We hire out cleaning equipment to solar farm and facade contractors, who now wash from ladders and lifts. We want a hose-fed washing drone with a pressure lance for the fleet; hirers are rough with machines and seldom read the handbook.

1. It lifts up to 60 m of filled hose, 12 kg, from a pump on the ground, with at least half the total weight in spare lift.
2. It sprays 15 L/min at 100 bar, and its water line is safe at 200 bar. Our hoses need an M22 x 1.5 inlet with a 14 mm socket; our nozzles fit a 1/4 inch quick coupler on G1/4.
3. The nozzle stays at least 450 mm ahead of the rotors' sweep. Its angle can be set on the ground before a flight, from 8 degrees below level to 12 above.
4. It hovers for 40 minutes without hose and 20 with all of it. Our chargers suit 51.8 V packs.
5. It is at most 2.2 m wide in flight, and packs down without tools to 0.8 m wide.
6. It weighs at most 32 kg with battery and without hose, for two people to lift.
7. It survives a touchdown at 1.2 m/s on concrete, and can stand with the lance at any setting.
8. Its central electronics are protected to IP55; everything else works in spray.
9. It holds position and heading beside steel racking, keeps its distance from the wall, and shows the pilot the view ahead.
10. The battery is changed without tools, and power can be cut by hand with the battery in place. Our depot changes blades, drives and arms with hand tools.
11. We need 200 a year. This is a premium product: lost hire days cost us more than the purchase.
12. The maker is a general engineering firm with machining, sheet metal, welding and plastics work, and the usual outside suppliers of castings, extrusions, rubber, composites, finishing and electronics.

The designer's answer:

**What the hose does to the numbers**

I aim at 24 kg without hose, but my estimate with aluminium plates, gear and boom is about 27.5 kg, so I size on that. With 12 kg of hose it is 39.5 kg, or 387 N. The brief's spare lift asks for 580 N. The jet leaves at √(2 × 10 MPa / 1,000 kg/m³) = 141 m/s; 0.25 kg/s of water then pushes back with 35 N.

**Four large rotors**

Endurance sets the rotor size. For the same weight, hover power is inversely proportional to rotor diameter. With 36 inch rotors (914 mm) I reckon on 56 A, so nine tenths of a 45 Ah pack last 43 minutes. Rotors of 30 inch would need a fifth more power and give 36 minutes, which misses the target. Rotors of 42 inch with the same gap between discs would make the craft 2.22 m wide, which is too much. At 36 inch, with 1,000 mm between neighbours, it is 1,914 mm wide. More and smaller rotors would survive a motor failure, but add arms, joints and controllers to maintain. A quadcopter comes down if it loses one, on whoever is below, so barriers that close off all the ground it could fall on must be part of the hire kit, which the client has yet to agree to, and a yellow label on the bay's door, beside the battery plug, gives the warning.

Each rotor gives 67 N at 2.7 N m in light hover, 97 N at 3.9 N m with the whole hose, and 175 N at 7 N m for seconds. A direct-drive outrunner with a 96 x 20 mm stator is rated at 4.6 N m and peaks at 7, so a reducer would only add wear. There is no torque to spare at the peak. Four rotors give 700 N, 1.8 times the loaded weight, and the accelerating hose then pulls with about 210 N.

The motors hang under the arms. Lift presses each base against its mount, so the screws carry little but torque and the idle motor's weight. The price is that the blades turn only 0.62 m above the ground. Legs can reach them, so the barriers must also keep people off until the blades stand still.

**A fold that lift closes**

At full thrust the moment at the fold is 175 N × 0.473 m = 83 N m. With the hinge above the tube, a latch 66 mm away would carry 1.26 kN in flight. I put the hinge below, so lift shuts the joint faces. The latch holds only the resting arm, about 10 N m or 150 N at the hook, and the shock of landing. Two legs at their limit of 1.48 kN each push with 11 times the craft's weight, which makes about 1.7 kN at the hook; its strength for that isn't shown yet. A finger frees it with 5 to 7 N while the other hand takes the arm's weight. The arm folds down until its tongue meets a heel 20 mm under the pin. Nothing damps it, so it is lowered by hand. If a hirer lets go, it can crush fingers. The label warns of that too, but each joint needs a damper that holds back these 10 N m; its kind and its place have still to be worked out.

The tube is bought carbon-epoxy, 40 mm with a 2.5 mm wall. Strength is easy: 75 N m at the cross pin over 2,600 mm³ is 29 MPa, where such carbon bears several hundred. Stiffness decides. With EI of 6,500 N m², 3EI/L³ is 184 N/mm, which under a 1.8 kg drive gives 51 Hz, and an estimated 45 to 48 Hz with the joints. Hover turns at 35 to 43 Hz. By the same sum, an aluminium tube of that size comes to 38 Hz, or about 35 Hz with the joints, which is where light hover turns.

The blades fold on M6 bolts, and straps kept on the legs tie blades and arms for transport. Folded, the craft is about 660 mm wide over its antennas.

**A long lance without a long pressure vessel**

A powered tilt would put a motor and seals in the spray. The brief asks only for setting on the ground, which a hand can do, so a holder swings between two cheeks, and two wing nuts lock it. An estimated 9 N m of lance load needs 500 N in each bolt, with two friction faces per bolt, 30 mm from the pivot, at a friction of 0.15. Arc slots end the travel at 9 degrees down and 15 up.

The boom is 6061 tube, 20 x 1.5. If it carried the water itself, 200 bar on its 17 mm bore would pull at the glued ends with 4.5 kN. A welded stainless liner of 8 x 1 mm takes the pressure instead, at 20 MPa × 6 / 2 = 60 MPa. Two O-rings centre it.

**Frame, battery bay and landing gear**

Two 2 mm plates of 7075, 52 mm apart, hold the four arm roots. Carbon plate would be lighter, but aluminium is laser-cut in house and easily replaced. The bay hangs below, in folded 5052 with a flat floor of 7075. The hose hangs from an eye in a channel under the floor: 210 N over 250 mm bends it to about 70 MPa, without counting the floor, against a yield of about 190.

The legs are 7075 tube, 20 x 1.5, splayed 16 degrees. They bend most at the collar on the bay's floor, so they only slide through it, and are bolted at the socket above and the tee below. A bolt hole at the collar would leave about 260 mm³ of section, good for 130 N m, and two legs would then take up only 14 J, where a touchdown at 1.2 m/s brings 20 J. The whole tube has 375 mm³ and bears 188 N m. The skid is 127 mm further out, so each leg bears about 1.48 kN. With 0.68 m between skid and upper bolt and an EI of 267 N m², it takes up 188² × 0.68 / (6 × 267) = 15 J. It then gives 20 mm, for which the skid must slide 20 / tan 16° = 70 mm outward. Where friction exceeds tan 16° = 0.29, as it does with rubber on dry concrete, the skid can grip instead; the legs then stand as struts and hardly give, and the shock goes into the plates.

**Power, leads and sensing**

The 14S pack slides in from the rear behind a door with one thumb screw. Its anti-spark plug stays outside the door and is the isolator. A board between the plates feeds four speed controllers, which sit in finned cases under the arms, in the air drawn into the rotors. Full thrust takes 236 A, or 264 A from a sagging pack, close to the plug's 280 A peak. That margin of 6% rests on an estimate: if the measured current is higher, thrust must be capped or the plug enlarged.

The arm's leads pass 22.5 mm above the hinge, so folding draws out about 35 mm; they wind inside the tube to store it. A conduit guards them at the joint.

Two satellite antennas, 662 mm apart on the rear arms, give heading without a compass. A radar and camera sit at the nose.

**Processes at 200 a year**

- Plates and bay sheets are laser-cut, and the bay is bent, with no special tooling.
- Joint pieces are milled. Knuckles, motor mounts, leg sockets and leg collars start as extruded profiles; four per craft repay the dies.
- Motor bases, bells, shafts and rings are turned.
- The shell is vacuum-formed ASA, since 200 a year would not repay a large injection mould. The 800 pod covers do, and their mould needs draft and a slide.
- Tubes, blades, stators, bearings and electronic units are bought; the power board is made to order.

**Assembly and service**

The frame and bay come first, then gear, power board and upper plate. Complete arms are pinned on, and their leads plugged in through the upper plate's windows before the shell closes. The lance, propellers and battery follow, and the plug goes in last. At the depot, four screws free a propeller, and then one bolt frees each blade of the balanced pair; the bolt's head sits up in the motor's bell, so the propeller has to come off first. A motor comes off with four screws once the pod is off and the controller's case is lowered to unplug its leads, and an arm with its hinge pin once the shell is off and its leads are unplugged.

**Check against the brief**

1. Spare lift: met by calculation, 81% with the whole hose, for seconds at a time.
2. Water: fittings met; flow missed by calculation. The 1.5 mm orifice passes 15 L/min at 100 bar only without losses, and 13.5 at a usual discharge coefficient of 0.9. It must grow to about 1.6 mm; flow and pressure are then to be tested. The liner is at 60 MPa at 200 bar, against a yield of about 205; the welds have still to be calculated and proof-tested.
3. Nozzle: met, 495 mm ahead at the worst setting, 15 degrees up; range 9 down to 15 up.
4. Endurance: 43 minutes light and 25 with the whole hose by calculation, to be tested. That is with a new pack: one that has lost 8% of its capacity misses 40, so a larger pack or an early replacement limit has to be settled. Dampers, stiffer arms and the changes for landing may together add only about 1.2 kg before light hover falls below 40 minutes: 43 × (27.5 / 28.7)^1.5 = 40. Voltage met.
5. Width: met, 1,914 mm in flight and about 660 mm folded.
6. Mass: met on the 27.5 kg estimate, though over my own 24 kg aim; to be weighed.
7. Touchdown: met by calculation only where the skids slide outward; not shown on dry concrete that grips them, as it will the rubber skid ends drawn here. These must give way to runners with a friction well under 0.29, or the legs need springs; either is to be worked out, and to be tested there. With sliding skids, landing on one skid first is the worst case: its two legs take up 30 J, and 1.2 m/s brings 27.5 × 1.2² / 2 = 20 J, and the weight about 5 J more as the legs give 20 mm. At its lowest setting the nozzle stands about 150 mm clear, less 17 mm of sag, so it can stand parked. At 1.2 m/s it dips another 1.2 × √(0.017 / 9.81) = 0.05 m, and with the legs' 20 mm that leaves about 60 mm, or 3 degrees of nose-down; a craft that lands steeper can still strike it, so longer legs or a lance that yields upward must be worked out. With a stance 100 mm lower it would strike even in a level landing.
8. IP55: to be tested for the centre body. Bay, arms and motors are open and drain; their life in spray is to be tested too.
9. Position, distance and view: equipment fitted, to be tested.
10. Battery, isolation and depot work: met as drawn, by one thumb screw, a plug outside the door to pull once the blades are at rest, and screws, nuts and clips that hand tools undo.
11. Volume: the processes suit 200 a year. Price: not costed.
12. Maker: met; composites and electronics are bought.

The weakest point is the arm's bending mode. It lies only a few hertz above loaded hover, and full thrust, at 58 Hz, passes through it. That needs testing first. A stiffer tube and joint must lift it to about 64 Hz, between full thrust and the 71 Hz at which the two blades pass the arm in light hover. That adds mass and leaves only a tenth on either side, so the stiffer arm must be tested in its turn. The tube's wall and fibre, and the joint's share of the flex, have still to be worked out.

The model that follows still lacks the dampers, the stiffer arms, the wider orifice and the changes for landing, and I won't release it until all are in and the barriers go with it.

design.py (build123d, millimetres) builds the pieces and their assembly, and ends with product, the parts list, where each made piece names the folder of its shop programs. Its other words: bodies: what moves as one, the first standing still; joins: how the copies of a body hold; joints: a tree, each at 0 in the pose drawn; stops: copies that meet at the end of a range; springs: their two ends; cables: drawn only; order: each copy with the way it comes from, and how far; show: about six seconds of the product at work; carries: the load of its use; yearly: how many are made in a year; spec: the ratings, loads, sizes and flows of such a product; drives: what moves each axis; tools: tool points with their payload; balances: it walks, flies, swims or balances. Part 1 of 4:

FILE: design.py
"""Hose-fed washing quadcopter: four hanging rotors on folding arms, a battery bay and a tilting pressure lance."""
import functools
import math

from build123d import *


# Layout. The lance points to -x. Along an arm, x runs from the centre and z from the tube's axis.
ARM_Z, REACH = 716, 707
ARM_ANGLES = (45, 135, 225, 315)
REAR_ARMS, FRONT_ARMS = (0, 3), (1, 2)
SPINS = (-1, 1, -1, 1)  # seen from above, 1 is anticlockwise
CLEAR = {3: 3.4, 4: 4.5, 6: 6.6}
PITCH = {3: 0.5, 4: 0.7, 6: 1}
M6_CLOSE = 6.1  # a hole that locates an M6 bolt
BOND = 0.1  # play of a bonded or bolted round seat
TUBE_PLAY = 0.2  # play of a drawn tube in its seat
BORE_STOCK = 0.6  # an extruded seat is this much under size, and is bored
RUBBER_GRIP = 1.2  # a rubber piece is this much under the tube that it grips

# Centre frame
PLATE_T, DECK_H = 2, 52
DECK_LOW, DECK_TOP = ARM_Z - DECK_H / 2, ARM_Z + DECK_H / 2
UNDER_DECK, ON_DECK = DECK_LOW - PLATE_T, DECK_TOP + PLATE_T
UPPER_HALF, UPPER_CORNER, UPPER_TAB = 150, 185, 199
SPACER_D, SPACER_THREAD = 7, 10
SPACER_AT = [(s * a, t * b) for a, b in ((140, 40), (40, 140)) for s in (1, -1) for t in (1, -1)]
GROMMET_HOLE, SMALL_GROMMET_HOLE = 40, 12  # the larger passes the battery's plug
NOSE_LEAD_AT = (-139, 0)
DATA_LEAD_AT = (-142, -88)
BLOCK_W, BLOCK_H, BLOCK_L, BLOCK_SCREWS, BLOCK_THREAD = 12, 12, 26, (15, 22), 8  # blocks for the shell's and door's screws
SHELL_BLOCK_X = 98
DOOR_BLOCK_H, DOOR_SCREW_DROP = 30, 24  # leaves room for a finger over the thumb screw

# Folding joint; x from the joint face
HINGE_X, HINGE_Z, LUG_R, LUG_CORNER = 234, -32, 8, 4.5
BARREL_D, ROOT_BORE, ROOT_BARREL, ROOT_L = 46, 39, 34, 68
ROOT_SCREWS, ROOT_THREAD = [(x, y) for x in (-62, -41) for y in (-17.5, 17.5)], 9.5
RIB_W, RIB_TOP, RIB_BLEND = 18, 24, 6.5
FORK_PLAY, FORK_BACK, FORK_ROOF = 0.4, 8.3, 10.5
HEEL_L, HEEL_T = 20, 5  # the folded arm's tongue meets a heel this far under the pin
FOLD = 90 + math.degrees(math.atan((FORK_BACK - LUG_R) / HEEL_L))
PIN_D, LATCH_PIN_D, BUSH_D, BUSH_L = 6, 5, 8, 6
PIN_PLAY, PIN_FLOAT, CLIP_GROOVE = 0.04, 0.3, 0.8
LATCH_Z, LATCH_X, CATCH_X, EAR_R = 34, -8, 82, 6
WEB_W, WEB_PLAY, WEB_HALF, LEVER_T, LEVER_HALF, LEVER_TAIL, LEVER_L = 10, 0.2, 7, 3, 15, 15, 126
HOOK_W, HOOK_PLAY, CATCH_PLAY = 6, 0.15, 1  # the hook is wide on its idle side, for its swing
LEVER_POCKET = (11, 79, 6, 11)  # from, to, width, depth
GROOVE_REAR, GROOVE_R, WAY_EDGE = LATCH_X - LEVER_TAIL - 3.5, 3.2, 1
LATCH_LIFT = math.degrees(math.asin((LATCH_Z - RIB_TOP) / math.hypot(LEVER_TAIL, WEB_HALF)) - math.atan2(WEB_HALF, LEVER_TAIL))
# The spring presses with 73 N, or 0.66 N m on the lever: it takes 5.2 N at the nose to start lifting the hook, and 7 N to free it.
SPRING_ARM, SPRING_D, SPRING_WIRE, SPRING_COILS, SPRING_L, SPRING_FREE = 9, 7, 1.2, 8, 18, 23.4
SPRING_Z, SPRING_SEAT, SPRING_SWING = 21.5, 7.5, 1.2  # the lever's pocket is longer by the swing of its mouth
KNUCKLE_L, KNUCKLE_BORE, TUBE_STOP, CROSS_PIN_X = 88, 34, 12, 47
CROSS_PIN_D, CROSS_PIN_L = 5, 45  # a spring pin, tight in fitting and tube, sets the rotor's axis upright
CLAMP_BOLTS_X, CLAMP_BOLT_Z, CLAMP_EAR_Z = (50, 66), -29, -35
SLIT_W, SAW_D, SPOT_D = 1.5, 63, 9
KNUCKLE_SLIT = (46, -45)  # where the slitting saw stops

# Arm tube and motor mount; x from the rotor's axis
TUBE_D, TUBE_WALL = 40, 2.5  # carbon-epoxy; the arm's first bending mode, 45 to 48 Hz, lies over the 35 to 43 Hz of hover
SLEEVE_D, SLEEVE_REAR, MOUNT_REAR, MOUNT_FRONT = 44, -151, -177, 33
TUBE_START = HINGE_X + TUBE_STOP
TUBE_L = REACH + MOUNT_FRONT - TUBE_START
FOOT_W, FOOT_Z, FOOT_T, NECK_W = 62, -27, 3, 20
MOUNT_EAR_W, MOUNT_EAR_TOP, MOUNT_EAR_REAR, MOUNT_EAR_RUNOUT = 12, 31, -24, 5
MOUNT_BOLTS_X, MOUNT_BOLT_Z, MOUNT_SLIT = (-12, 22), 26.8, (-8, 43)
MOUNT_CROSS_X = 5
FOOT_NOTCH = (-42, 26)  # middle and length of the notches that let the motor's air up into the pod
LEAD_X, LEAD_HOLE = -135, 16
MOTOR_SCREWS, MOTOR_THREAD = [(x, y) for x in (-19, 19) for y in (-26.5, 26.5)], 8.5
COLLAR_D, COLLAR_L = 47, 12
CASE_L, CASE_H, CASE_WALL, CASE_DEPTH, CASE_FIN, CASE_GROOVE, CASE_R = 120, 20, 2.5, 15, 3, 5, 6
CASE_X = MOUNT_REAR + CASE_L / 2
CASE_SCREWS, CASE_THREAD = [(x, y) for x in (-40, 40) for y in (-27, 27)], 8
GASKET_T, GASKET_FITTED = 1, 0.8
CASE_Z = FOOT_Z - GASKET_FITTED
PHASE_Y, PHASE_DROP, PHASE_LEAD_D, PHASE_NOTCH = (-6, 0, 6), 6, 3, (20, 10)  # the leads lift out of the notch when the case is lowered

# Pod cover; rows are z, rear x, nose x, half width, nose radius
POD_ROWS = [(-39, -88, 54.5, 35.6, 23), (-25, -87, 54.1, 35.2, 23), (13, -50, 53.1, 31, 20), (36, -33, 47, 17, 12)]
POD_WALL, SKIRT_R, SKIRT_EDGE, SKIRT_CROWN = 2, 55.6, -29, (30, -15)
POD_SCREWS = [(s * 48.5 * math.cos(math.radians(57)), t * 48.5 * math.sin(math.radians(57))) for s in (1, -1) for t in (1, -1)]
PANEL_X, PANEL_L, PANEL_W, PANEL_T = 6, 64, 20, 1
LAMP_Z, LAMP_D = -8, 16

# Motor; z from the base's top face, and for the bell from its underside
MOTOR_D, PILOT_D, PILOT_H, PAD_D, PAD_H, FLANGE_T = 104, 32, 1.5, 74, 6, 4
STATOR_D, STATOR_H, STATOR_BORE, STATOR_Z, STATOR_STOP_D, SLOTS, END_TURNS = 96, 20, 62, -41, 66, 36, 4.5
POLES, MAGNET_T, AIR_GAP = 42, 2, 0.5
BEARING_BORE, BEARING_D, BEARING_W = 15, 28, 7  # 6902
BEARING_TOP, BEARING_GAP, BEARING_STOP_D, BASE_H = -9, 18, 24.5, 44.5
BEARING_LOW = BEARING_TOP - 2 * BEARING_W - BEARING_GAP
CIRCLIP_GROOVE, CIRCLIP_SLOT, CIRCLIP_T = 29.4, 1.3, 1.2  # DIN 472, 28 x 1.2
VENTS, VENT_R, VENT_D, LEAD_NOTCH = 10, 22.5, 12, (38, 20)
VENT_AT = [(VENT_R * math.cos(k * math.tau / VENTS), VENT_R * math.sin(k * math.tau / VENTS)) for k in range(VENTS)]
VENT_SLOT_W, VENT_SLOT_R, VENT_SLOT_H = 8, 43, 18  # a slot leads each vent out under the mount's foot, and opens the flange over the windings
FOOT_VENTS = [(x, y) for x, y in VENT_AT if abs(y) > NECK_W / 2 + VENT_D / 2]  # those clear of the neck also go through the foot
BELL_Z = -86
BELL_RIM, BELL_SPIGOT, BELL_H, BELL_WEB, BELL_HUB_D, BELL_RECESS_D, BELL_BOSS_D = 11, 15, 10, 3.5, 44, 96, 18.5
BELL_BOSS = FOOT_Z + BEARING_LOW - BELL_Z
DRAINS, DRAIN_R, DRAIN_D = 8, 35.5, 22
DRAIN_AT = [(DRAIN_R * math.cos(k * math.tau / DRAINS), DRAIN_R * math.sin(k * math.tau / DRAINS)) for k in range(DRAINS)]
RING_BORE, RING_H = STATOR_D + 2 * (AIR_GAP + MAGNET_T), 33
SHAFT_HEAD_D, SHAFT_HEAD_H, SHAFT_L, SHAFT_CORE, SHAFT_THREAD, SHAFT_RELIEF = 20, 3, 49.7, (8, 26), 13, (1.5, 0.3)
CAP_D, CAP_T = 19, 2

# Propeller; blade rows are x from the pivot, leading edge, trailing edge, pitch angle, thickness
HUB_PCD = 31
HUB_SCREWS = [(s * HUB_PCD / 2 / math.sqrt(2), t * HUB_PCD / 2 / math.sqrt(2)) for s in (1, -1) for t in (1, -1)]
PIVOT_X, HUB_END_R, HUB_BAR_T, HUB_BLOCK, HUB_PLATE_T = 40, 15, 4, (50, 40), 3
EYE_R, EYE_T, THRUST_T, THRUST_D, PIVOT_SLEEVE_D = 14, 8, 0.5, 26, 10
WAVE_D, WAVE_T = 21, 1  # as fitted; its 80 N give the pivot 0.3 N m of friction, against 32 N m a radian that straighten the blade in hover
HUB_GAP = EYE_T + 2 * THRUST_T + WAVE_T  # the sleeve is as long, so the bolt is tightened on steel
BLADE_Z = -HUB_BAR_T - THRUST_T - EYE_T / 2
BLADE_EDGE, BLADE_BORE = 0.9, PIVOT_SLEEVE_D + 0.1
BLADE_FOLD = (-97.2, 96.4)  # until the trailing and the leading edge meet the hub's block
BLADE_ROWS = [(2, 12.5, -12.5, 0, 7), (20, 13, -13, 2, 7), (45, 16, -24, 13, 8.2), (75, 21, -47, 19.5, 9), (105, 22.5, -57, 18.5, 9),
              (150, 22.5, -51, 15, 8), (210, 21.5, -39, 11.5, 6.4), (280, 19.5, -31, 9, 5), (340, 17.5, -26, 8, 4),
              (380, 15.5, -24, 7.5, 3.2), (400, 13, -23, 7, 2.6), (410, 5, -23, 7, 2), (417, -12, -23, 7, 1.4)]

# Antenna masts
MAST_X, MAST_D, MAST_SEAT, MAST_FOOT, MAST_L = 468, 14, 14.25, 24, 101
CLAMP_L, CLAMP_D, CLAMP_W, CLAMP_EAR, CLAMP_GAP, CLAMP_SCREW_Y, CLAMP_BOSS = 20, 46, 64, 7.5, 1, 28, (20, 36)
COAX_HOLE = 8
ANTENNA_BASE_D, ANTENNA_BASE_H, ANTENNA_CONE, ANTENNA_SOCKET, ANTENNA_D, ANTENNA_H = 40, 26, 14, 18, 27, 40
JACK_ROOM, JACK_ROOF, JACK_BODY, JACK_STUD, SMA_HOLE = 11, 2.5, 10, 11, 6.5  # the antenna screws onto a jack that is fast in the base's roof
ANTENNA_BASE_Z = MAST_FOOT + MAST_L - ANTENNA_SOCKET

# Shell; rows are z, half length, half width, distance of the cut corners, corner radius
SHELL_Z, SHELL_SHEET, SHELL_WALL = 684, 2.5, 1.55
SHELL_ROWS = [(0, 186, 178, 211, 40), (26, 184.5, 176.5, 209.5, 40), (33, 181, 173, 206, 40), (96, 176, 168, 201, 40), (128, 134, 136, 163, 36), (140, 58, 102, 101, 22)]
SHELL_BLENDS, SHELL_BULGE, SHELL_FLAT = (2, 2, 6, 9, 9), 0.08, 0.55  # the ends bulge by a share of the half length, and a share of their width is flat
CHANNEL_FLOOR, CHANNEL_HALF, CHANNEL_SLOPE, CHANNEL_ARCH = 132, 34, 30, 900
SCOOP_Z, SCOOP_HALF, SCOOP_Y, SCOOP_SLOPES = 103, 96, 148, (35, 28)  # a ledge in each shoulder; its ends and its back lean from upright
ARM_NOTCH_R, ARM_NOTCH_Z, SHELL_SCREW_Z, WHIP_Z = 28, ARM_Z + 4, DECK_LOW + BLOCK_H / 2 + 1, 746
SMA_D, SMA_PITCH = 6.35, 0.706  # 1/4-36
LIP_SLOPE = math.degrees(math.atan2(SHELL_ROWS[0][2] - SHELL_ROWS[1][2], SHELL_ROWS[1][0]))
WALL_SLOPE = math.degrees(math.atan2(SHELL_ROWS[2][2] - SHELL_ROWS[3][2], SHELL_ROWS[3][0] - SHELL_ROWS[2][0]))
SHELL_BLOCK_Y = SHELL_ROWS[0][2] - SHELL_WALL - (SHELL_SCREW_Z - SHELL_Z) * math.tan(math.radians(LIP_SLOPE))
WHIP_Y = SHELL_ROWS[2][2] - (WHIP_Z - SHELL_Z - SHELL_ROWS[2][0]) * math.tan(math.radians(WALL_SLOPE))
PLATE_INSET, SEAL_T, SEAL_W, SEAL_INSET = 2.5, 6, 4.2, 0.85  # from the shell's rim to the plate's edge and to the foam's
ROOT_SEAL_T, ROOT_SEAL_R, BUNG_L = 10, ARM_NOTCH_R + 2.5, 8

# Landing gear; along a leg, z runs from the skid's axis
GEAR_D, LEG_WALL, SKID_WALL = 20, 1.5, 1  # 7075 tube; a leg bears 188 N m at its collar, where it has no hole, and two legs bear a touchdown at 1.2 m/s if the skid slides outward
LEG_X, LEG_SPLAY, SKID_Y, SKID_Z, SKID_L = 75, 16, 294.7, 15, 580
FOOT_D, FOOT_L, FOOT_END = 30, 62, 6
TEE_D, TEE_H, TEE_FLOOR, LEG_START, TEE_BOLT_Z, TEE_SEAT = 26, 46, 13.5, 14, 35, 12
SOCKET_HALF, SOCKET_L, SOCKET_SCREW_X, SOCKET_THREAD, SOCKET_BOLT, LEG_COLLAR_H = (23, TEE_SEAT), 32, 16.5, 9, 23, 27
SPLAY_COS, SPLAY_TAN = math.cos(math.radians(LEG_SPLAY)), math.tan(math.radians(LEG_SPLAY))

# Battery bay; BAY_SCREWS_X and VENTS_X are from its own middle
BAY_X, BAY_L, BAY_HALF, BAY_KNEE_Z, BAY_TOP_HALF, BAY_FLANGE, BAY_T, BAY_BEND = 10, 280, 115, 568, 74, 18, 1.5, 1.5
FLOOR_Z, FLOOR_HALF, FLOOR_WING = 458, 134, 183
BAY_SCREWS_X, FRONT_SCREWS_Z, FRONT_FLANGE = (-115, 0, 115), (482, 526), 20
BAY_FOOT_Y, BAY_HEAD_Y = BAY_HALF + 10, BAY_TOP_HALF - 11
RAIL_W, RAIL_L, RAIL_RAMP = 10, 236, (20, 6)  # ramps lead the pack in, first onto the runners and then under the rails
RAIL_Z, RAIL_SCREWS_X = 551.5, (-92, 56, 92)
BEAM_X, BEAM_W, BEAM_H, BEAM_T = 25, 28, 16, 1.5  # a channel under the floor takes the hose's pull to the walls
RUNNER_X, RUNNER_Y, RUNNER_SCREWS_X = BEAM_X, 70, (-100, 0, 88)
GUIDES_X, GUIDE_T, GUIDE_L = (25, 134), 6, 60
VENTS_X, SIDE_SLOT_AT = (-112, -99, -26, -13, 0, 13, 26, 99, 112), (-19, 9)
DOOR_HALF, DOOR_FLANGE, DOOR_TAB_Y, DOOR_TAB_W, DOOR_TAB_L, DOOR_LIFT = 60, 16, 35, 20, 8, 14
DOOR_X = BAY_X + BAY_L / 2 - 5
LABEL, LABEL_T, LABEL_Z = 100, 0.5, FLOOR_Z + 85  # the warning on the door's outside
BATTERY, BATTERY_X, BATTERY_SHOULDER, BATTERY_TOP_W, BATTERY_R, PAD_T = (265, 214, 120), (BAY_X - BAY_L / 2 + BAY_T + DOOR_X) / 2, 77.5, 205, 12, 5
BATTERY_Z = FLOOR_Z + RAIL_W
BATTERY_PLUG_AT = (82, 52)  # on the pack's rear face, beside the door, where a hand pulls it with the bay shut
BATTERY_STOP_Z = 617  # a post on the bay's front meets the handle of a pack that is put in the wrong way round
STRAP_T, STRAP_WOUND, STRAPS_Z = 1.5, 78, (502, 582)  # two straps are kept wound along each leg; for transport one ties the folded arm to it, and one the blades to the arm
LEG_TOP, LEG_FLOOR = (UNDER_DECK - SKID_Z) / SPLAY_COS, (FLOOR_Z - SKID_Z) / SPLAY_COS
LEG_TOP_Y, LEG_FLOOR_Y = SKID_Y - (UNDER_DECK - SKID_Z) * SPLAY_TAN, SKID_Y - (FLOOR_Z - SKID_Z) * SPLAY_TAN
LEG_COLLAR_SCREW_Y = LEG_FLOOR_Y - LEG_COLLAR_H / 2 * SPLAY_TAN

# Lance; x and z from its pivot
TILT_X, TILT_Z, TILT_POSE = -70, 424, -1.5
TILT_DOWN, TILT_UP = -9, 15  # at its lowest the nozzle is 150 over the ground, less a sag of 17, so the craft lands at any setting
TILT_MIDDLE, TILT_HALF = (TILT_UP + TILT_DOWN) / 2, (TILT_UP - TILT_DOWN) / 2
BOOM_D, BOOM_WALL, BOOM_DROP, BOOM_REAR, BOOM_FRONT = 20, 1.5, 40, 45, -1354
HOLDER_L, HOLDER_D, HOLDER_RIB, HOLDER_EAR, HOLDER_SLIT, HOLDER_BOLT_X, HOLDER_BOLT_Z, LOCK_X = 76, 26, 8, 23, 1.5, 24, -18, 30
CHEEK_L, CHEEK_T, CHEEK_FOOT, CHEEK_DROP, CHEEK_SCREWS_X, CHEEK_SCREW_Y = 84, 3, 24, 17, (-30, 30), 20
LUG_X, LUG_L, LUG_H, LUG_BOLT_Z = -552, 16, 29, 22  # a clamp collar part-way along the boom
LOCK_BOLTS = [(s * LOCK_X * math.cos(math.radians(TILT_MIDDLE)), s * LOCK_X * math.sin(math.radians(TILT_MIDDLE))) for s in (-1, 1)]  # level in the middle of the range
EYE_WASHER = (6.4, 18, 1.6)
LINER_D, LINER_WALL, LINER_SOCKET, SPIGOT_L, WATER_BORE = 8, 1, 10, 20, 6
SPIGOT_D = BOOM_D - 2 * BOOM_WALL - 0.3  # glued in the tube's raw bore
LINER_REAR, LINER_FRONT = BOOM_REAR - SPIGOT_L + LINER_SOCKET, BOOM_FRONT + SPIGOT_L - LINER_SOCKET
LINER_RINGS_X, LINER_RING = (-440, -900), (7.5, 5)  # O-rings, squeezed by a tenth, centre the liner in the boom
ELBOW_D, ELBOW_L, INLET_X, INLET_NECK, INLET_SEAT = 24, 26, 14, 12, 6
INLET_THREAD, INLET_PITCH, INLET_SOCKET, INLET_SOCKET_L, INLET_NECK_L, INLET_L = 22, 1.5, 14, 13, 18, 38  # M22 x 1.5 with a 14 mm socket, the pressure washer standard
G14_D, G14_PITCH, G14_L, G14_RELIEF = 13.157, 1.337, 12, 2.5  # G1/4, ISO 228
NIPPLE_NECK, NIPPLE_FLATS, COUPLER_FLATS, TIP_SEAL = 8, 14, 17, (6, 11, 1.5)  # two spanners tighten the coupler on a copper ring at the stub's end
TIP_REAR, TIP_L, TIP_D, TIP_BORE = -1211, 173, 30, 20.25
TIP_SCREW, INSERT_D, INSERT_L, PEG_HOLE = 12, 5, 4, 4.2  # a screw from below seats on its insert and pegs the sleeve in the boom's wall
COUPLER_D, COUPLER_L, NOZZLE_PLUG, NOZZLE_D, NOZZLE_L, ORIFICE = 19, 38, (11.6, 16), 22, 17, 1.5
COUPLER_X, LOCK_BALLS, LOCK_BALL_Z, LOCK_CATCH = BOOM_FRONT - NIPPLE_NECK - 1, 6, 6, 0.7

# Electronics
BOARD_W, BOARD_T, BOARD_CUT, STANDOFF_H = 120, 2, 12, 10
BOARD_SCREWS = [(x, y) for x in (-35, 35) for y in (-35, 35)]
BOARD_Z, BOARD_TURN, SOCKET_R, BATTERY_PADS = DECK_LOW + STANDOFF_H, 45, 52, 10
BATTERY_PAD_AT = [(s * BATTERY_PADS * math.sin(math.radians(BOARD_TURN)), s * BATTERY_PADS * math.cos(math.radians(BOARD_TURN))) for s in (1, -1)]
PACK_HOLE, SOCKET_PIN_R, SOCKET_PIN_Y, SOCKET_PIN_HOLE = 6.6, SOCKET_R - 8, 5.45, 3.8
OUTLETS = {"controller": (46, 47), "radio": (-29, 53), "radar": (-44, 48), "camera": (-50, 39)}  # on the board
DAMPER_AT, TRAY = [(x, y) for x in (-62, 62) for y in (-32, 32)], (138, 78)
DAMPER_D, DAMPER_H, DAMPER_NECK = 12, 10, 6  # four hollow balls of 0.3 N/mm hold tray and controller at 16 Hz, under half the rotors' speed
CONTROLLER, RECEIVER, RADIO, UNIT_X, UNIT_SCREW_Y = (64, 44, 18), (44, 70, 17), (48, 76, 17), 104, 26
RIVET_NUT_HOLE, RIVET_NUT_HEAD = 5, 0.8
UNIT_Z = ON_DECK + RIVET_NUT_HEAD
HATCH = (108, 184)  # the power board comes out through the upper plate
NOSE_X, NOSE_W, NOSE_T, NOSE_Z, NOSE_STEP_X, NOSE_ROOT_X, NOSE_SCREWS = -229, 84, 2.5, 673, -172, -150, [(-158, -24), (-158, 24)]
RADAR, RADAR_AT, CAMERA, CAMERA_AT, SENSOR_SCREW_X = (30, 48, 38), (-209, -14), (30, 22, 22), (-209, 26), 9

LOW = (Align.CENTER, Align.CENTER, Align.MIN)
HIGH = (Align.CENTER, Align.CENTER, Align.MAX)
FROM_X = (Align.MIN, Align.CENTER)
FROM_Y = (Align.CENTER, Align.MIN)
TO_Y = (Align.CENTER, Align.MAX)


def turned(points):
    """A solid of revolution about z through the points (radius, z)."""
    with BuildPart() as part:
        with BuildSketch(Plane.XZ):
            Polygon(*points, align=None)
        revolve(axis=Axis.Z)
    return part.part


def ring(bore, outside, length, edge=0.0):
    """A sleeve that stands on z = 0, with its edges broken."""
    with BuildPart() as part:
        Cylinder(outside / 2, length, align=LOW)
        Cylinder(bore / 2, length, align=LOW, mode=Mode.SUBTRACT)
        if edge:
            chamfer(part.edges().filter_by(GeomType.CIRCLE), edge)
    return part.part


def drilled(at, along, d, depth, point=0.0):
    """What a drill takes away from a point on a face; a tapped hole ends in the tap drill's point."""
    outline = [(0, -0.01), (d / 2, -0.01), (d / 2, depth)]
    if point:
        outline += [(point / 2, depth), (point / 2, depth + 3 * (d - point)), (0, depth + 3 * (d - point) + 0.3 * point)]
    else:
        outline += [(0, depth)]
    return Plane(origin=at, z_dir=along) * turned(outline)


def tapped(at, along, d, depth):
    return drilled(at, along, d, depth, d - PITCH[d])


def rounded(corners):
    """A face through the corners (x, y) or (x, y, radius)."""
    with BuildSketch() as face:
        Polygon(*[c[:2] for c in corners], align=None)
        for x, y, radius in (c for c in corners if len(c) == 3):
            fillet(face.vertices().sort_by_distance((x, y, 0))[0], radius)
    return face.sketch if face.sketch.faces()[0].normal_at().Z > 0 else Sketch([-face.sketch.faces()[0]])


def mirrored(corners):
    """The corners on one side of the y axis, followed by their images."""
    return [*corners, *[(-c[0], *c[1:]) for c in reversed(corners)]]


def octagon(half_x, half_y, corner, radius):
    cut = corner * math.sqrt(2)
    return rounded(mirrored([(cut - half_y, -half_y, radius), (half_x, half_x - cut, radius), (half_x, cut - half_x, radius), (cut - half_y, half_y, radius)]))


def shell_plan(half_x, half_y, corner, radius):
    """An octagon whose front and rear bulge."""
    cut, x = corner * math.sqrt(2), half_x * (1 - SHELL_BULGE)
    quarter = [(half_x, SHELL_FLAT * (cut - x), 3 * radius), (x, cut - x, radius), (cut - half_y, half_y, radius)]
    return rounded(mirrored([*[(a, -b, r) for a, b, r in reversed(quarter)], *quarter]))


def rim_plan(inset):
    return shell_plan(*(size - inset for size in SHELL_ROWS[0][1:]))


def bent(line, t, radius):
    """The section of a bent sheet: one face follows the line, and the metal lies to its left."""
    ways = [(Vector(*b) - Vector(*a)).normalized() for a, b in zip(line, line[1:])]
    near, far = [], []
    for k, point in enumerate(line):
        a, b = ways[max(k - 1, 0)], ways[min(k, len(ways) - 1)]
        shift = Vector(-a.Y - b.Y, a.X + b.X) * (t / (1 + a.dot(b)))
        radii = () if k in (0, len(line) - 1) else (radius + t, radius) if a.cross(b).Z > 0 else (radius, radius + t)
        near.append((*point, *radii[:1]))
        far.append((point[0] + shift.X, point[1] + shift.Y, *radii[1:]))
    return rounded(near + far[::-1])


def softened(plan, rows, blends):
    """A solid lofted upward through plan(*sizes) at rows of (z, *sizes), with each crease blended over a length; the last blend runs into the flat top."""
    def toward(a, b, length):
        share = length / max(abs(v - u) for u, v in zip(a, b))
        return [u + (v - u) * share for u, v in zip(a, b)]

    def section(row):
        return (Plane.XY.offset(row[0]) * plan(*row[1:])).wire()

    rows = [*rows, (rows[-1][0], *(size - 1 for size in rows[-1][1:]))]
    last, faces = rows[0], [Face(section(rows[0]))]
    for below, row, above, blend in zip(rows, rows[1:], rows[2:], blends):
        start, end = toward(row, below, blend), toward(row, above, blend)
        middle = [(a + 2 * b + c) / 4 for a, b, c in zip(start, row, end)]
        for stretch in ((last, start), (start, middle, end)):
            faces += [face for face in Solid.make_loft([section(r) for r in stretch], ruled=len(stretch) == 2).faces() if abs(face.center().Z - stretch[0][0]) > 1e-4 < abs(face.center().Z - stretch[-1][0])]
        last = end
    return Solid(Shell([*faces, Face(section(last))])).fix()


def inside_corners(sketch, y, z_from, z_to):
    """The vertices at +-y between two heights."""
    return [v for v in sketch.vertices() if abs(abs(v.X) - y) < 1e-3 and z_from < v.Y < z_to]


# ---------------------------------------------------------------- centre frame

def on_arms(points):
    """Points given along an arm from its joint face, on all four arms."""
    return [(Rot(0, 0, a) * Pos(HINGE_X + x, y)).position for a in ARM_ANGLES for x, y in points]


SHELL_BLOCKS = [Rot(0, 0, a) * Pos(SHELL_BLOCK_Y, y, DECK_LOW) for a in (90, 270) for y in (SHELL_BLOCK_X, -SHELL_BLOCK_X)]
SHELL_BLOCK_SCREWS = [tuple((block * Pos(-back, 0)).position)[:2] for block in SHELL_BLOCKS for back in BLOCK_SCREWS]
DOOR_BLOCK_SCREWS = [(DOOR_X - back, 0) for back in BLOCK_SCREWS]
LEG_SOCKET_SCREWS = [(x + dx, s * LEG_TOP_Y) for s in (-1, 1) for x in (-LEG_X, LEG_X) for dx in (-SOCKET_SCREW_X, SOCKET_SCREW_X)]
LEG_COLLAR_SCREWS = [(x + dx, s * LEG_COLLAR_SCREW_Y) for s in (-1, 1) for x in (-LEG_X, LEG_X) for dx in (-SOCKET_SCREW_X, SOCKET_SCREW_X)]
BAY_HEAD_SCREWS = [(BAY_X + x, s * BAY_HEAD_Y) for s in (-1, 1) for x in BAY_SCREWS_X]
BAY_FOOT_SCREWS = [(BAY_X + x, s * BAY_FOOT_Y) for s in (-1, 1) for x in BAY_SCREWS_X[::2]]
BEAM_SCREWS = [(BEAM_X, s * BAY_FOOT_Y) for s in (-1, 1)]
RUNNER_SCREWS = [(RUNNER_X + x, s * RUNNER_Y) for s in (-1, 1) for x in RUNNER_SCREWS_X]
CHEEK_SCREWS = [(TILT_X + x, s * CHEEK_SCREW_Y) for s in (-1, 1) for x in CHEEK_SCREWS_X]
STANDOFF_AT = [tuple((Rot(0, 0, BOARD_TURN) * Pos(x, y)).position)[:2] for x, y in BOARD_SCREWS]
UNIT_SCREWS = [(s * UNIT_X, y) for s in (1, -1) for y in (-UNIT_SCREW_Y, UNIT_SCREW_Y)]


def make_lower_plate():
    with BuildPart() as plate:
        with BuildSketch():
            add(rim_plan(PLATE_INSET))
            with PolarLocations(HINGE_X - ROOT_BARREL + 2, 4, start_angle=ARM_ANGLES[0]):
                RectangleRounded(40, BARREL_D + 2, 2, align=FROM_X, mode=Mode.SUBTRACT)
            with Locations(*on_arms(ROOT_SCREWS), *LEG_SOCKET_SCREWS, *BAY_HEAD_SCREWS, *NOSE_SCREWS):
                Circle(CLEAR[4] / 2, mode=Mode.SUBTRACT)
            with Locations(*SPACER_AT, *SHELL_BLOCK_SCREWS, *DOOR_BLOCK_SCREWS, *STANDOFF_AT):
                Circle(CLEAR[3] / 2, mode=Mode.SUBTRACT)
            Circle(GROMMET_HOLE / 2, mode=Mode.SUBTRACT)
            with Locations(NOSE_LEAD_AT, DATA_LEAD_AT):
                Circle(SMALL_GROMMET_HOLE / 2, mode=Mode.SUBTRACT)
        extrude(amount=PLATE_T)
    return plate.part


def make_upper_plate():
    with BuildPart() as plate:
        with BuildSketch():
            add(octagon(UPPER_HALF, UPPER_HALF, UPPER_CORNER, 10))
            with PolarLocations(UPPER_TAB - 25, 4, start_angle=ARM_ANGLES[0]):
                RectangleRounded(50, BARREL_D + 2, 4)
            with Locations(*on_arms(ROOT_SCREWS)):
                Circle(CLEAR[4] / 2, mode=Mode.SUBTRACT)
            with Locations(*DAMPER_AT):
                Circle(DAMPER_NECK / 2, mode=Mode.SUBTRACT)
            with Locations(*SPACER_AT):
                Circle(CLEAR[3] / 2, mode=Mode.SUBTRACT)
            with Locations(*UNIT_SCREWS):
                Circle(RIVET_NUT_HOLE / 2, mode=Mode.SUBTRACT)
            RectangleRounded(*HATCH, 12, mode=Mode.SUBTRACT)
            with GridLocations(190, 150, 2, 2):  # lightening windows, which also pass the harness
                RectangleRounded(56, 44, 12, mode=Mode.SUBTRACT)
            with GridLocations(0, 236, 1, 2):
                RectangleRounded(110, 24, 10, mode=Mode.SUBTRACT)
        extrude(amount=PLATE_T)
    return plate.part


def make_spacer():
    with BuildPart() as spacer:
        Cylinder(SPACER_D / 2, DECK_H, align=LOW)
        chamfer(spacer.edges().filter_by(GeomType.CIRCLE), 0.3)
        add(tapped((0, 0, 0), (0, 0, 1), 3, SPACER_THREAD), mode=Mode.SUBTRACT)
        add(tapped((0, 0, DECK_H), (0, 0, -1), 3, SPACER_THREAD), mode=Mode.SUBTRACT)
    return spacer.part


def make_shell_block():
    """A block on the plate with a thread in its outer face, which leans in as the shell's lip does; the origin lies under that thread's mouth."""
    lean, height = math.tan(math.radians(LIP_SLOPE)), SHELL_SCREW_Z - DECK_LOW
    with BuildPart() as block:
        with BuildSketch(Plane.XZ):
            Polygon((-BLOCK_L, 0), (height * lean, 0), ((height - BLOCK_H) * lean, BLOCK_H), (-BLOCK_L, BLOCK_H), align=None)
        extrude(amount=BLOCK_W / 2, both=True)
        add(tapped((0, 0, height), (-1, 0, -lean), 3, BLOCK_THREAD), mode=Mode.SUBTRACT)
        for back in BLOCK_SCREWS:
            add(drilled((-back, 0, 0), (0, 0, 1), 3, BLOCK_H), mode=Mode.SUBTRACT)
    return block.part


def make_door_block():
    with BuildPart() as block:
        Box(BLOCK_L, BLOCK_W, DOOR_BLOCK_H, align=(Align.MAX, Align.CENTER, Align.MIN))
        add(tapped((0, 0, DOOR_SCREW_DROP), (-1, 0, 0), 4, BLOCK_THREAD), mode=Mode.SUBTRACT)
        for back in BLOCK_SCREWS:
            add(tapped((-back, 0, 0), (0, 0, 1), 3, SPACER_THREAD), mode=Mode.SUBTRACT)
    return block.part


def shell_scoop(wall):
    """What the ledge takes from the shoulder at +y."""
    high, deep = 40, 60
    with BuildPart() as scoop:
        for rise in (-wall, high):
            end, back = (rise * math.tan(math.radians(slope)) + wall / math.cos(math.radians(slope)) for slope in SCOOP_SLOPES)
            with BuildSketch(Plane.XY.offset(SCOOP_Z + rise)):
                with Locations((0, SCOOP_Y - back)):
                    RectangleRounded(2 * (SCOOP_HALF + end), deep + 2 * back, 16 + back, align=FROM_Y)
        loft(ruled=True)
        fillet(scoop.faces().sort_by(Axis.Z)[0].edges(), 4 + wall)
    return scoop.part


def shell_body(wall=0.0):
    """The shell as one solid; with a wall, the room under it."""
    rows = []
    for k, (z, *plan) in enumerate(SHELL_ROWS):
        below, above = SHELL_ROWS[max(k - 1, 0)], SHELL_ROWS[min(k + 1, len(SHELL_ROWS) - 1)]
        a = math.atan2(below[3] - plan[2], z - below[0]) if k else 0
        b = math.atan2(plan[2] - above[3], above[0] - z) if above[0] > z else math.pi / 2
        mitre = wall / math.cos((a - b) / 2)
        rows.append((z - mitre * math.sin((a + b) / 2) * bool(k), *(size - mitre * math.cos((a + b) / 2) for size in plan)))
    rise, scoop = 30 * math.tan(math.radians(CHANNEL_SLOPE)), shell_scoop(wall)
    with BuildPart() as body:
        add(softened(shell_plan, rows, SHELL_BLENDS))
        half, floor = CHANNEL_HALF + wall * math.tan(math.radians(CHANNEL_SLOPE / 2)), CHANNEL_FLOOR - wall
        section = Plane.YZ * rounded(mirrored([(half, floor, 12 + wall), (half + 30, floor + rise), (half + 30, floor + 40)]))
        arch = Axis((0, 0, CHANNEL_FLOOR - CHANNEL_ARCH), (0, 1, 0))
        revolve(section.rotate(arch, -15), arch, 30, mode=Mode.SUBTRACT)
        with PolarLocations(0, 2):
            add(scoop, mode=Mode.SUBTRACT)
    return body.part


def shell_holes():
    """The mouth, direction and size of the holes for the shell's screws and whip antennas."""
    lean = math.radians(LIP_SLOPE)
    screws = [((x, s * (SHELL_BLOCK_Y + SHELL_WALL * math.cos(lean) ** 2), SHELL_SCREW_Z - SHELL_Z + SHELL_WALL * math.sin(lean) * math.cos(lean)), (0, -s, -math.tan(lean)), CLEAR[3])
              for s in (1, -1) for x in (-SHELL_BLOCK_X, SHELL_BLOCK_X)]
    whips = [((0, s * WHIP_Y, WHIP_Z - SHELL_Z), (0, -s, -math.tan(math.radians(WALL_SLOPE))), SMA_HOLE) for s in (1, -1)]
    return screws + whips


def make_shell():
    with BuildPart() as shell:
        add(shell_body())
        add(shell_body(SHELL_WALL), mode=Mode.SUBTRACT)
        for angle in ARM_ANGLES:
            with BuildSketch(Plane.YZ.rotated((0, 0, angle)).offset(150)):
                with Locations((0, ARM_NOTCH_Z - SHELL_Z - 20)):
                    SlotCenterToCenter(40, 2 * ARM_NOTCH_R, rotation=90)
            extrude(amount=80, mode=Mode.SUBTRACT)
        for at, along, d in shell_holes():
            add(drilled(Vector(at) - Vector(along), along, d, 5), mode=Mode.SUBTRACT)
    return shell.part


def seal(stretch):
    """A foam strip on the plate's edge, which the shell's drafted skirt squeezes."""
    with BuildPart() as strip:
        with BuildSketch():
            add(rim_plan(SEAL_INSET))
            add(rim_plan(SEAL_INSET + SEAL_W), mode=Mode.SUBTRACT)
            add(rounded(stretch), mode=Mode.INTERSECT)
        extrude(amount=SEAL_T)
    return strip.part


def make_side_seal():
    half = SHELL_BLOCK_X - BLOCK_W / 2
    return seal(mirrored([(half, 0), (half, 200)]))


SEAL_GAP = ROOT_SEAL_R * math.sqrt(2)  # the strips end at the seals of the arm roots


def make_end_seal():
    return seal([(SEAL_GAP, 0), (200 + SEAL_GAP, -200), (200 + SEAL_GAP, 200)])


def make_corner_seal():
    x = SHELL_BLOCK_X + BLOCK_W / 2
    return seal([(x, x + SEAL_GAP), (200 - SEAL_GAP, 200), (x, 200)])


NOSE_LINE = [(NOSE_X, NOSE_Z - NOSE_T), (NOSE_STEP_X, NOSE_Z - NOSE_T), (NOSE_STEP_X, UNDER_DECK - NOSE_T), (NOSE_ROOT_X, UNDER_DECK - NOSE_T)]
SENSOR_SCREWS = [(x + dx, y) for x, y in (RADAR_AT, CAMERA_AT) for dx in (-SENSOR_SCREW_X, SENSOR_SCREW_X)]


def make_nose_bracket():
    with BuildPart() as bracket:
        extrude(Plane.XZ * bent(NOSE_LINE, NOSE_T, NOSE_T), amount=NOSE_W / 2, both=True)
        fillet(bracket.edges().filter_by(Axis.Z).group_by(Axis.X)[0], 12)
        fillet(bracket.edges().filter_by(Axis.Z).group_by(Axis.X)[-1], 3)
        with Locations(*NOSE_SCREWS):
            Hole(CLEAR[4] / 2, 2 * ARM_Z)
        with Locations(*SENSOR_SCREWS):
            Hole(CLEAR[3] / 2, 2 * ARM_Z)
    return bracket.part


def make_controller_tray():
    with BuildPart() as tray:
        with BuildSketch():
            RectangleRounded(*TRAY, 8)
            with Locations(*DAMPER_AT):
                Circle(DAMPER_NECK / 2, mode=Mode.SUBTRACT)
            with GridLocations(44, 0, 3, 1):
                RectangleRounded(20, 30, 6, mode=Mode.SUBTRACT)
        extrude(amount=PLATE_T)
    return tray.part


def make_power_board():
    with BuildPart() as board:
        with BuildSketch():
            Rectangle(BOARD_W, BOARD_W)
        extrude(amount=BOARD_T)
        chamfer(board.edges().filter_by(Axis.Z), BOARD_CUT)
        with Locations(*BOARD_SCREWS):
            Hole(3.2 / 2, 2 * BOARD_T)
        with Locations(*BATTERY_PAD_AT):
            Hole(PACK_HOLE / 2, 2 * BOARD_T)
        with PolarLocations(SOCKET_PIN_R, 4), GridLocations(0, 2 * SOCKET_PIN_Y, 1, 2):
            Hole(SOCKET_PIN_HOLE / 2, 2 * BOARD_T)
    return board.part


# ---------------------------------------------------------------- battery bay and landing gear

SIDE_LINE = [(BAY_HALF + BAY_FLANGE, FLOOR_Z + BAY_T), (BAY_HALF, FLOOR_Z + BAY_T), (BAY_HALF, BAY_KNEE_Z), (BAY_TOP_HALF, UNDER_DECK), (BAY_TOP_HALF - BAY_FLANGE, UNDER_DECK)]
CLINCH_HOLE, FRONT_SCREW_IN = 5.4, 12
FRONT_SCREW_X, GUIDE_Z, GUIDE_SPAN = BAY_X - BAY_L / 2 + FRONT_SCREW_IN, sum(FRONT_SCREWS_Z) / 2, FRONT_SCREWS_Z[1] - FRONT_SCREWS_Z[0]


def bay_side(hand):
    """The bay's wall at +y, about the bay's middle; hand is 1 where the front lies at -x."""
    slant = Vector(0, BAY_TOP_HALF - BAY_HALF, UNDER_DECK - BAY_KNEE_Z).normalized()
    with BuildPart() as side:
        extrude(Plane.YZ * bent(SIDE_LINE, BAY_T, BAY_BEND), amount=BAY_L / 2, both=True)
        for x in (*BAY_SCREWS_X[::2], hand * (BEAM_X - BAY_X)):
            add(drilled((x, BAY_FOOT_Y, FLOOR_Z), (0, 0, 1), CLEAR[4], 2 * BAY_T), mode=Mode.SUBTRACT)
        for x in BAY_SCREWS_X:
            add(drilled((x, BAY_HEAD_Y, UNDER_DECK), (0, 0, -1), CLINCH_HOLE, 2 * BAY_T), mode=Mode.SUBTRACT)
        with BuildSketch(Plane.XZ.offset(-BAY_HALF)):
            with Locations(*[(hand * (x - BAY_X), RAIL_Z) for x in RAIL_SCREWS_X], *[(hand * (x - BAY_X), z) for x in (FRONT_SCREW_X, *GUIDES_X) for z in FRONT_SCREWS_Z]):
                Circle(CLEAR[4] / 2)
        extrude(amount=BAY_T, mode=Mode.SUBTRACT)
        with BuildSketch(Plane(origin=(0, BAY_HALF, BAY_KNEE_Z), x_dir=(1, 0, 0), z_dir=Vector(1, 0, 0).cross(slant))):
            with Locations(*[(x, 56) for x in VENTS_X]):
                SlotOverall(50, 7, rotation=90)
            with Locations((hand * SIDE_SLOT_AT[0], SIDE_SLOT_AT[1])):
                SlotOverall(26, 6)
        extrude(amount=2 * BAY_T, both=True, mode=Mode.SUBTRACT)
    return side.part


def make_right_bay_side():
    return bay_side(1)


def make_left_bay_side():
    return bay_side(-1)


def bay_section(bottom, top, play):
    """The room between the bay's walls, less play."""
    half, lean = BAY_HALF - BAY_T - play, (BAY_HALF - BAY_TOP_HALF) / (UNDER_DECK - BAY_KNEE_Z)
    return [(half, bottom), (half, BAY_KNEE_Z - 2), (half - (top - BAY_KNEE_Z + 2) * lean, top)]


FRONT_HALF = BAY_HALF - BAY_T
FRONT_LINE = [(FRONT_FLANGE, FRONT_HALF), (0, FRONT_HALF), (0, -FRONT_HALF), (FRONT_FLANGE, -FRONT_HALF)]
FRONT_FLANGE_Z = (FLOOR_Z + 10, FRONT_SCREWS_Z[1] + 12)
FRONT_FOOT_LINE = [(0, FRONT_FLANGE_Z[0]), (0, FLOOR_Z), (FRONT_FLANGE, FLOOR_Z)]  # the foot holds the floor's front edge against the lance's weight
FRONT_FOOT_Y = (-CHEEK_SCREW_Y, CHEEK_SCREW_Y)  # its screws stand in line with the cheeks'
FLOOR_SCREWS = [*BAY_FOOT_SCREWS, *[(FRONT_SCREW_X, y) for y in FRONT_FOOT_Y]]
DATA_HOLE_AT, DATA_HOLE = (-88, 538), 10


def make_bay_front():
    low, high = FRONT_FLANGE_Z
    play = BAY_T + BAY_BEND + 0.5
    with BuildPart() as front:
        with BuildSketch(Plane.YZ):
            add(rounded(mirrored(bay_section(low, UNDER_DECK - 5, play))))
            with Locations((0, (low + high) / 2)):
                Rectangle(2 * (FRONT_HALF - BAY_T - BAY_BEND), high - low)
        extrude(amount=BAY_T)
        extrude(Plane.XY.offset(low) * bent(FRONT_LINE, BAY_T, BAY_BEND), amount=high - low)
        extrude(Plane.XZ * bent(FRONT_FOOT_LINE, BAY_T, BAY_BEND), amount=FRONT_HALF - play, both=True)
        for y in FRONT_FOOT_Y:
            add(drilled((FRONT_SCREW_IN, y, FLOOR_Z), (0, 0, 1), CLEAR[4], 2 * BAY_T), mode=Mode.SUBTRACT)
        add(drilled((0, *DATA_HOLE_AT), (1, 0, 0), DATA_HOLE, 2 * BAY_T), mode=Mode.SUBTRACT)
        add(drilled((0, 0, BATTERY_STOP_Z), (1, 0, 0), CLEAR[3], 2 * BAY_T), mode=Mode.SUBTRACT)
        with BuildSketch(Plane.XZ):
            with Locations(*[(FRONT_SCREW_IN, z) for z in FRONT_SCREWS_Z]):
                Circle(CLINCH_HOLE / 2)
        extrude(amount=BAY_HALF, both=True, mode=Mode.SUBTRACT)
    return front.part


def make_battery_stop():
    return make_spacer()


DOOR_SCREW_Z = UNDER_DECK - DOOR_SCREW_DROP
DOOR_LINE = [(DOOR_FLANGE, DOOR_HALF), (0, DOOR_HALF), (0, -DOOR_HALF), (DOOR_FLANGE, -DOOR_HALF)]


def make_bay_door():
    """A channel that bears the pack at 10 g. It stands on two tabs through the floor, and a thumb screw holds its top."""
    with BuildPart() as door:
        extrude(Plane.XY.offset(FLOOR_Z) * bent(DOOR_LINE, BAY_T, BAY_BEND), amount=UNDER_DECK - DOOR_LIFT - FLOOR_Z)
        fillet(door.edges().filter_by(Axis.Y).group_by(Axis.X)[-1], 5)
        with BuildSketch(Plane.YZ):
            with Locations((-DOOR_TAB_Y, FLOOR_Z), (DOOR_TAB_Y, FLOOR_Z)):
                RectangleRounded(DOOR_TAB_W, 2 * DOOR_TAB_L, 4)
        extrude(amount=BAY_T)
        with BuildSketch(Plane.YZ):
            with Locations((0, DOOR_SCREW_Z)):
                Circle(CLEAR[4] / 2)
            with Locations((0, DOOR_SCREW_Z - 30)):
                SlotOverall(70, 20)
        extrude(amount=BAY_T, mode=Mode.SUBTRACT)
    return door.part


BEAM_LINE = [(BEAM_W / 2, -BEAM_H), (BEAM_W / 2, 0), (-BEAM_W / 2, 0), (-BEAM_W / 2, -BEAM_H)]


def make_hose_beam():
    with BuildPart() as beam:
        extrude(Plane.XZ * bent(BEAM_LINE, BEAM_T, BAY_BEND), amount=FLOOR_HALF, both=True)
        fillet(beam.edges().filter_by(Axis.X).group_by(Axis.Z)[0], 10)
        with Locations(*[(0, s * y) for s in (-1, 1) for y in (RUNNER_Y, BAY_FOOT_Y)]):
            Hole(CLEAR[4] / 2, 2 * BEAM_T)
        Hole(CLEAR[6] / 2, 2 * BEAM_T)
    return beam.part


def make_bay_floor():
    front, rear = BAY_X - BAY_L / 2, BAY_X + BAY_L / 2 + 2
    edge = [(rear, FLOOR_HALF), (rear - 6, FLOOR_WING, 8), (-LEG_X - 27, FLOOR_WING, 8), (-LEG_X - 30, FLOOR_HALF + 8, 8), (front, FLOOR_HALF, 6)]
    with BuildPart() as floor:
        with BuildSketch():
            add(rounded([*edge, *[(x, -y, *r) for x, y, *r in reversed(edge)]]))
            with GridLocations(2 * LEG_X, 2 * LEG_FLOOR_Y + PLATE_T * SPLAY_TAN, 2, 2):
                SlotOverall(GEAR_D + 2.5, GEAR_D + 0.8, rotation=90, mode=Mode.SUBTRACT)
            with Locations(*LEG_COLLAR_SCREWS, *FLOOR_SCREWS, *BEAM_SCREWS, *RUNNER_SCREWS, *CHEEK_SCREWS):
                Circle(CLEAR[4] / 2, mode=Mode.SUBTRACT)
            with Locations((BEAM_X, 0)):
                Circle(CLEAR[6] / 2, mode=Mode.SUBTRACT)
            with Locations(*[(DOOR_X + BAY_T / 2, y) for y in (-DOOR_TAB_Y, DOOR_TAB_Y)]):
                Rectangle(BAY_T + 0.5, DOOR_TAB_W + 0.6, mode=Mode.SUBTRACT)
            with Locations((BAY_X, 0)), GridLocations(120, 190, 2, 2):  # drain and lightening windows
                RectangleRounded(96, 26, 10, mode=Mode.SUBTRACT)
            for x, length in ((0, 84), (122, 28)):
                with Locations((x, 0)), GridLocations(0, FLOOR_HALF + FLOOR_WING - 4, 1, 2):
                    RectangleRounded(length, 28, 8, mode=Mode.SUBTRACT)
            with Locations((88, 0)):
                RectangleRounded(76, 112, 12, mode=Mode.SUBTRACT)
            with Locations((-56, 0)), GridLocations(0, 98, 1, 2):
                RectangleRounded(112, 20, 8, mode=Mode.SUBTRACT)
        extrude(amount=PLATE_T)
    return floor.part


def ramped_bar(side):
    """A square bar along x whose rear end has a ramp on its upper (1) or lower (-1) side."""
    x, z, (run, rise) = RAIL_L / 2, side * RAIL_W / 2, RAIL_RAMP
    with BuildPart() as bar:
        extrude(Plane.XZ * rounded([(-x, -z), (x, -z), (x, z - side * rise, 2), (x - run, z, 10), (-x, z)]), amount=RAIL_W / 2, both=True)
    return bar.part


def make_battery_rail():
    with BuildPart() as rail:
        add(ramped_bar(-1))
        for x in RAIL_SCREWS_X:
            add(drilled((x, -RAIL_W / 2, 0), (0, 1, 0), 4, RAIL_W), mode=Mode.SUBTRACT)
    return rail.part


def make_battery_runner():
    with BuildPart() as runner:
        add(ramped_bar(1))
        with Locations(*[(x, 0) for x in RUNNER_SCREWS_X]):
            Hole(4 / 2, RAIL_W)
    return runner.part


def make_battery_guide():
    with BuildPart() as guide:
        Box(RAIL_W, GUIDE_L, GUIDE_T, align=LOW)
        with GridLocations(0, GUIDE_SPAN, 1, 2):
            Hole(4 / 2, 2 * GUIDE_T)
    return guide.part


def make_battery_pad():
    with BuildPart() as pad:
        with BuildSketch():
            RectangleRounded(40, 110, 6)
        extrude(amount=PAD_T)
    return pad.part


LEG_BOLTS = (TEE_BOLT_Z, LEG_TOP - SOCKET_BOLT)


def level(z):
    """The level plane that crosses a leg's axis at z, in the leg's own frame."""
    return Plane(origin=(0, 0, z), x_dir=(1, 0, 0), z_dir=(0, -SPLAY_TAN, 1))

def make_leg():
    with BuildPart() as leg:
        with Locations((0, 0, LEG_START)):
            add(ring(GEAR_D - 2 * LEG_WALL, GEAR_D, LEG_TOP))
        split(bisect_by=level(LEG_TOP), keep=Keep.BOTTOM)
        for z in LEG_BOLTS:
            add(drilled((0, -GEAR_D, z), (0, 1, 0), CLEAR[4], 2 * GEAR_D), mode=Mode.SUBTRACT)
    return leg.part


def make_skid():
    with BuildPart() as skid:
        with Locations((0, 0, -SKID_L / 2)):
            add(ring(GEAR_D - 2 * SKID_WALL, GEAR_D, SKID_L))
        for z in (-LEG_X, LEG_X):
            add(drilled((0, -GEAR_D, z), (0, 1, 0), CLEAR[4], 2 * GEAR_D), mode=Mode.SUBTRACT)
    return skid.part


def socket_section(stock=0.0):
    x, y = SOCKET_HALF
    with BuildSketch() as section:
        add(rounded(mirrored([(8, -y, 6), (x, -6, 5), (x, 6, 5), (8, y, 6)])))
        Circle((GEAR_D + TUBE_PLAY - stock) / 2, mode=Mode.SUBTRACT)
    return section.sketch


def make_leg_socket():
    with BuildPart() as socket:
        extrude(Plane.XY.offset(-SOCKET_L) * socket_section(), amount=2 * SOCKET_L)
        split(bisect_by=level(0), keep=Keep.BOTTOM)
        add(drilled((0, -GEAR_D, -SOCKET_BOLT), (0, 1, 0), CLEAR[4], 2 * GEAR_D), mode=Mode.SUBTRACT)
        for x in (-SOCKET_SCREW_X, SOCKET_SCREW_X):
            add(tapped((x, 0, 0), -level(0).z_dir, 4, SOCKET_THREAD), mode=Mode.SUBTRACT)
    return socket.part


def make_leg_collar():
    length = LEG_COLLAR_H / SPLAY_COS
    with BuildPart() as collar:
        extrude(Plane.XY.offset(-length) * socket_section(), amount=3 * length)
        split(bisect_by=level(0), keep=Keep.TOP)
        split(bisect_by=level(length), keep=Keep.BOTTOM)
        for x in (-SOCKET_SCREW_X, SOCKET_SCREW_X):
            add(drilled(Vector(x, 0, length / 2) - level(0).z_dir * length, level(0).z_dir, CLEAR[4], 2 * length), mode=Mode.SUBTRACT)
    return collar.part


def tee_blank():
    with BuildPart() as tee:
        Sphere(TEE_D / 2)
        Cylinder(TEE_D / 2, TEE_H, align=LOW)
        with Locations((0, 0, TEE_FLOOR)):
            Cylinder((GEAR_D + TUBE_PLAY) / 2, TEE_H, align=LOW, mode=Mode.SUBTRACT)
        chamfer(tee.faces().sort_by(Axis.Z)[-1].edges(), 0.6)
    return tee.part


def make_tee():
    with BuildPart() as tee:
        add(tee_blank())
        add(drilled((-TEE_D, 0, 0), (1, 0, 0), GEAR_D + TUBE_PLAY, 2 * TEE_D), mode=Mode.SUBTRACT)
        for z in (0, TEE_BOLT_Z):
            add(drilled((0, -TEE_D, z), (0, 1, 0), CLEAR[4], 2 * TEE_D), mode=Mode.SUBTRACT)
            for side in (-1, 1):
                add(drilled((0, side * TEE_SEAT, z), (0, side, 0), SPOT_D, 2), mode=Mode.SUBTRACT)
    return tee.part


def make_skid_end():
    with BuildPart() as end:
        Cylinder(FOOT_D / 2, FOOT_L, align=LOW)
        fillet(end.faces().sort_by(Axis.Z)[-1].edges(), 3)
        Cylinder((GEAR_D - RUBBER_GRIP) / 2, FOOT_L - FOOT_END, align=LOW, mode=Mode.SUBTRACT)
        chamfer(end.faces().sort_by(Axis.Z)[0].inner_wires().edges(), 1)
    return end.part


# ---------------------------------------------------------------- folding joint

def ear(x):
    """The side view of a latch ear at x."""
    with BuildSketch() as side:
        with Locations((x, LATCH_Z)):
            Circle(EAR_R)
            Rectangle(2 * EAR_R, LATCH_Z, align=TO_Y)
    return side.sketch


def root_section():
    with BuildSketch() as section:
        Circle(BARREL_D / 2)
        Rectangle(BARREL_D, LUG_R - HINGE_Z, align=TO_Y)
        Rectangle(RIB_W, LATCH_Z + EAR_R, align=FROM_Y)
        fillet(inside_corners(section, RIB_W / 2, 0, RIB_TOP), RIB_BLEND)
    return section.sketch


def root_side():
    bottom, top, deck = HINGE_Z - LUG_R, HINGE_Z + LUG_R, DECK_H / 2
    with BuildSketch() as side:
        add(rounded([(-ROOT_L, -deck), (-ROOT_BARREL + 6, -deck, 6.5), (-FORK_BACK - 4, bottom, 4), (LUG_R, bottom, LUG_R), (LUG_R, top, LUG_CORNER), (0, top),
                     (0, deck), (-ROOT_L, deck)]))
        add(ear(LATCH_X))
        fillet(inside_corners(side, -LATCH_X + EAR_R, RIB_TOP, LATCH_Z - 1), 6.2)
        with Locations((LATCH_X + EAR_R, 0)):
            Rectangle(-LATCH_X - EAR_R, deck, align=(Align.MIN, Align.MIN))
    return side.sketch


def heel_side():
    """The heel goes on from the fork's back wall, and stops the fold."""
    tip, deck = HINGE_Z - HEEL_L, DECK_H / 2
    return rounded([(-FORK_BACK, tip), (-FORK_BACK, -RIB_TOP), (-ROOT_BARREL, -RIB_TOP), (-ROOT_BARREL, -deck), (-ROOT_BARREL + 6, -deck, 6.5), (-FORK_BACK - HEEL_T, tip, 3)])


def lever_groove():
    """It ends short of the root's seal."""
    with BuildSketch() as groove:
        with Locations((GROOVE_REAR, 0)):
            RectangleRounded(10 - GROOVE_REAR, WEB_W + WEB_PLAY, GROOVE_R, align=FROM_X)
    return groove.sketch


def way_mouth(half, bore):
    """The edge at the joint face over which the leads bend when the arm folds."""
    return [e for e in half.edges().filter_by(GeomType.CIRCLE) if abs(2 * e.radius - bore) < 1e-3 and abs(e.arc_center.X) < 1e-3]


def make_arm_root():
    with BuildPart() as root:
        extrude(Plane.YZ.offset(-ROOT_BARREL) * root_section(), amount=ROOT_BARREL + LUG_R)
        with Locations((-ROOT_BARREL, 0, 0)):
            Box(ROOT_L - ROOT_BARREL, BARREL_D, DECK_H, align=(Align.MAX, Align.CENTER, Align.CENTER))
        extrude(Plane.XZ * root_side(), amount=BARREL_D, both=True, mode=Mode.INTERSECT)
        extrude(Plane.XZ * heel_side(), amount=RIB_W / 2, both=True)
        add(drilled((-ROOT_L, 0, 0), (1, 0, 0), ROOT_BORE, ROOT_L + 1), mode=Mode.SUBTRACT)  # cable way
        chamfer(way_mouth(root, ROOT_BORE), WAY_EDGE)
        with Locations((-FORK_BACK, 0, HINGE_Z + FORK_ROOF)):  # fork for the knuckle's tongue
            Box(30, RIB_W + FORK_PLAY, 30, align=(Align.MIN, Align.CENTER, Align.MAX), mode=Mode.SUBTRACT)
        extrude(Plane.XY.offset(RIB_TOP) * lever_groove(), amount=30, mode=Mode.SUBTRACT)
        add(drilled((0, -BARREL_D, HINGE_Z), (0, 1, 0), PIN_D, 2 * BARREL_D), mode=Mode.SUBTRACT)
        add(drilled((LATCH_X, -RIB_W, LATCH_Z), (0, 1, 0), LATCH_PIN_D, 2 * RIB_W), mode=Mode.SUBTRACT)
        add(drilled((LATCH_X - SPRING_ARM, 0, SPRING_Z), (0, 0, 1), SPRING_SEAT, 8), mode=Mode.SUBTRACT)
        for x, y in ROOT_SCREWS:
            for side in (-1, 1):
                add(tapped((x, y, side * DECK_H / 2), (0, 0, -side), 4, ROOT_THREAD), mode=Mode.SUBTRACT)
    return root.part
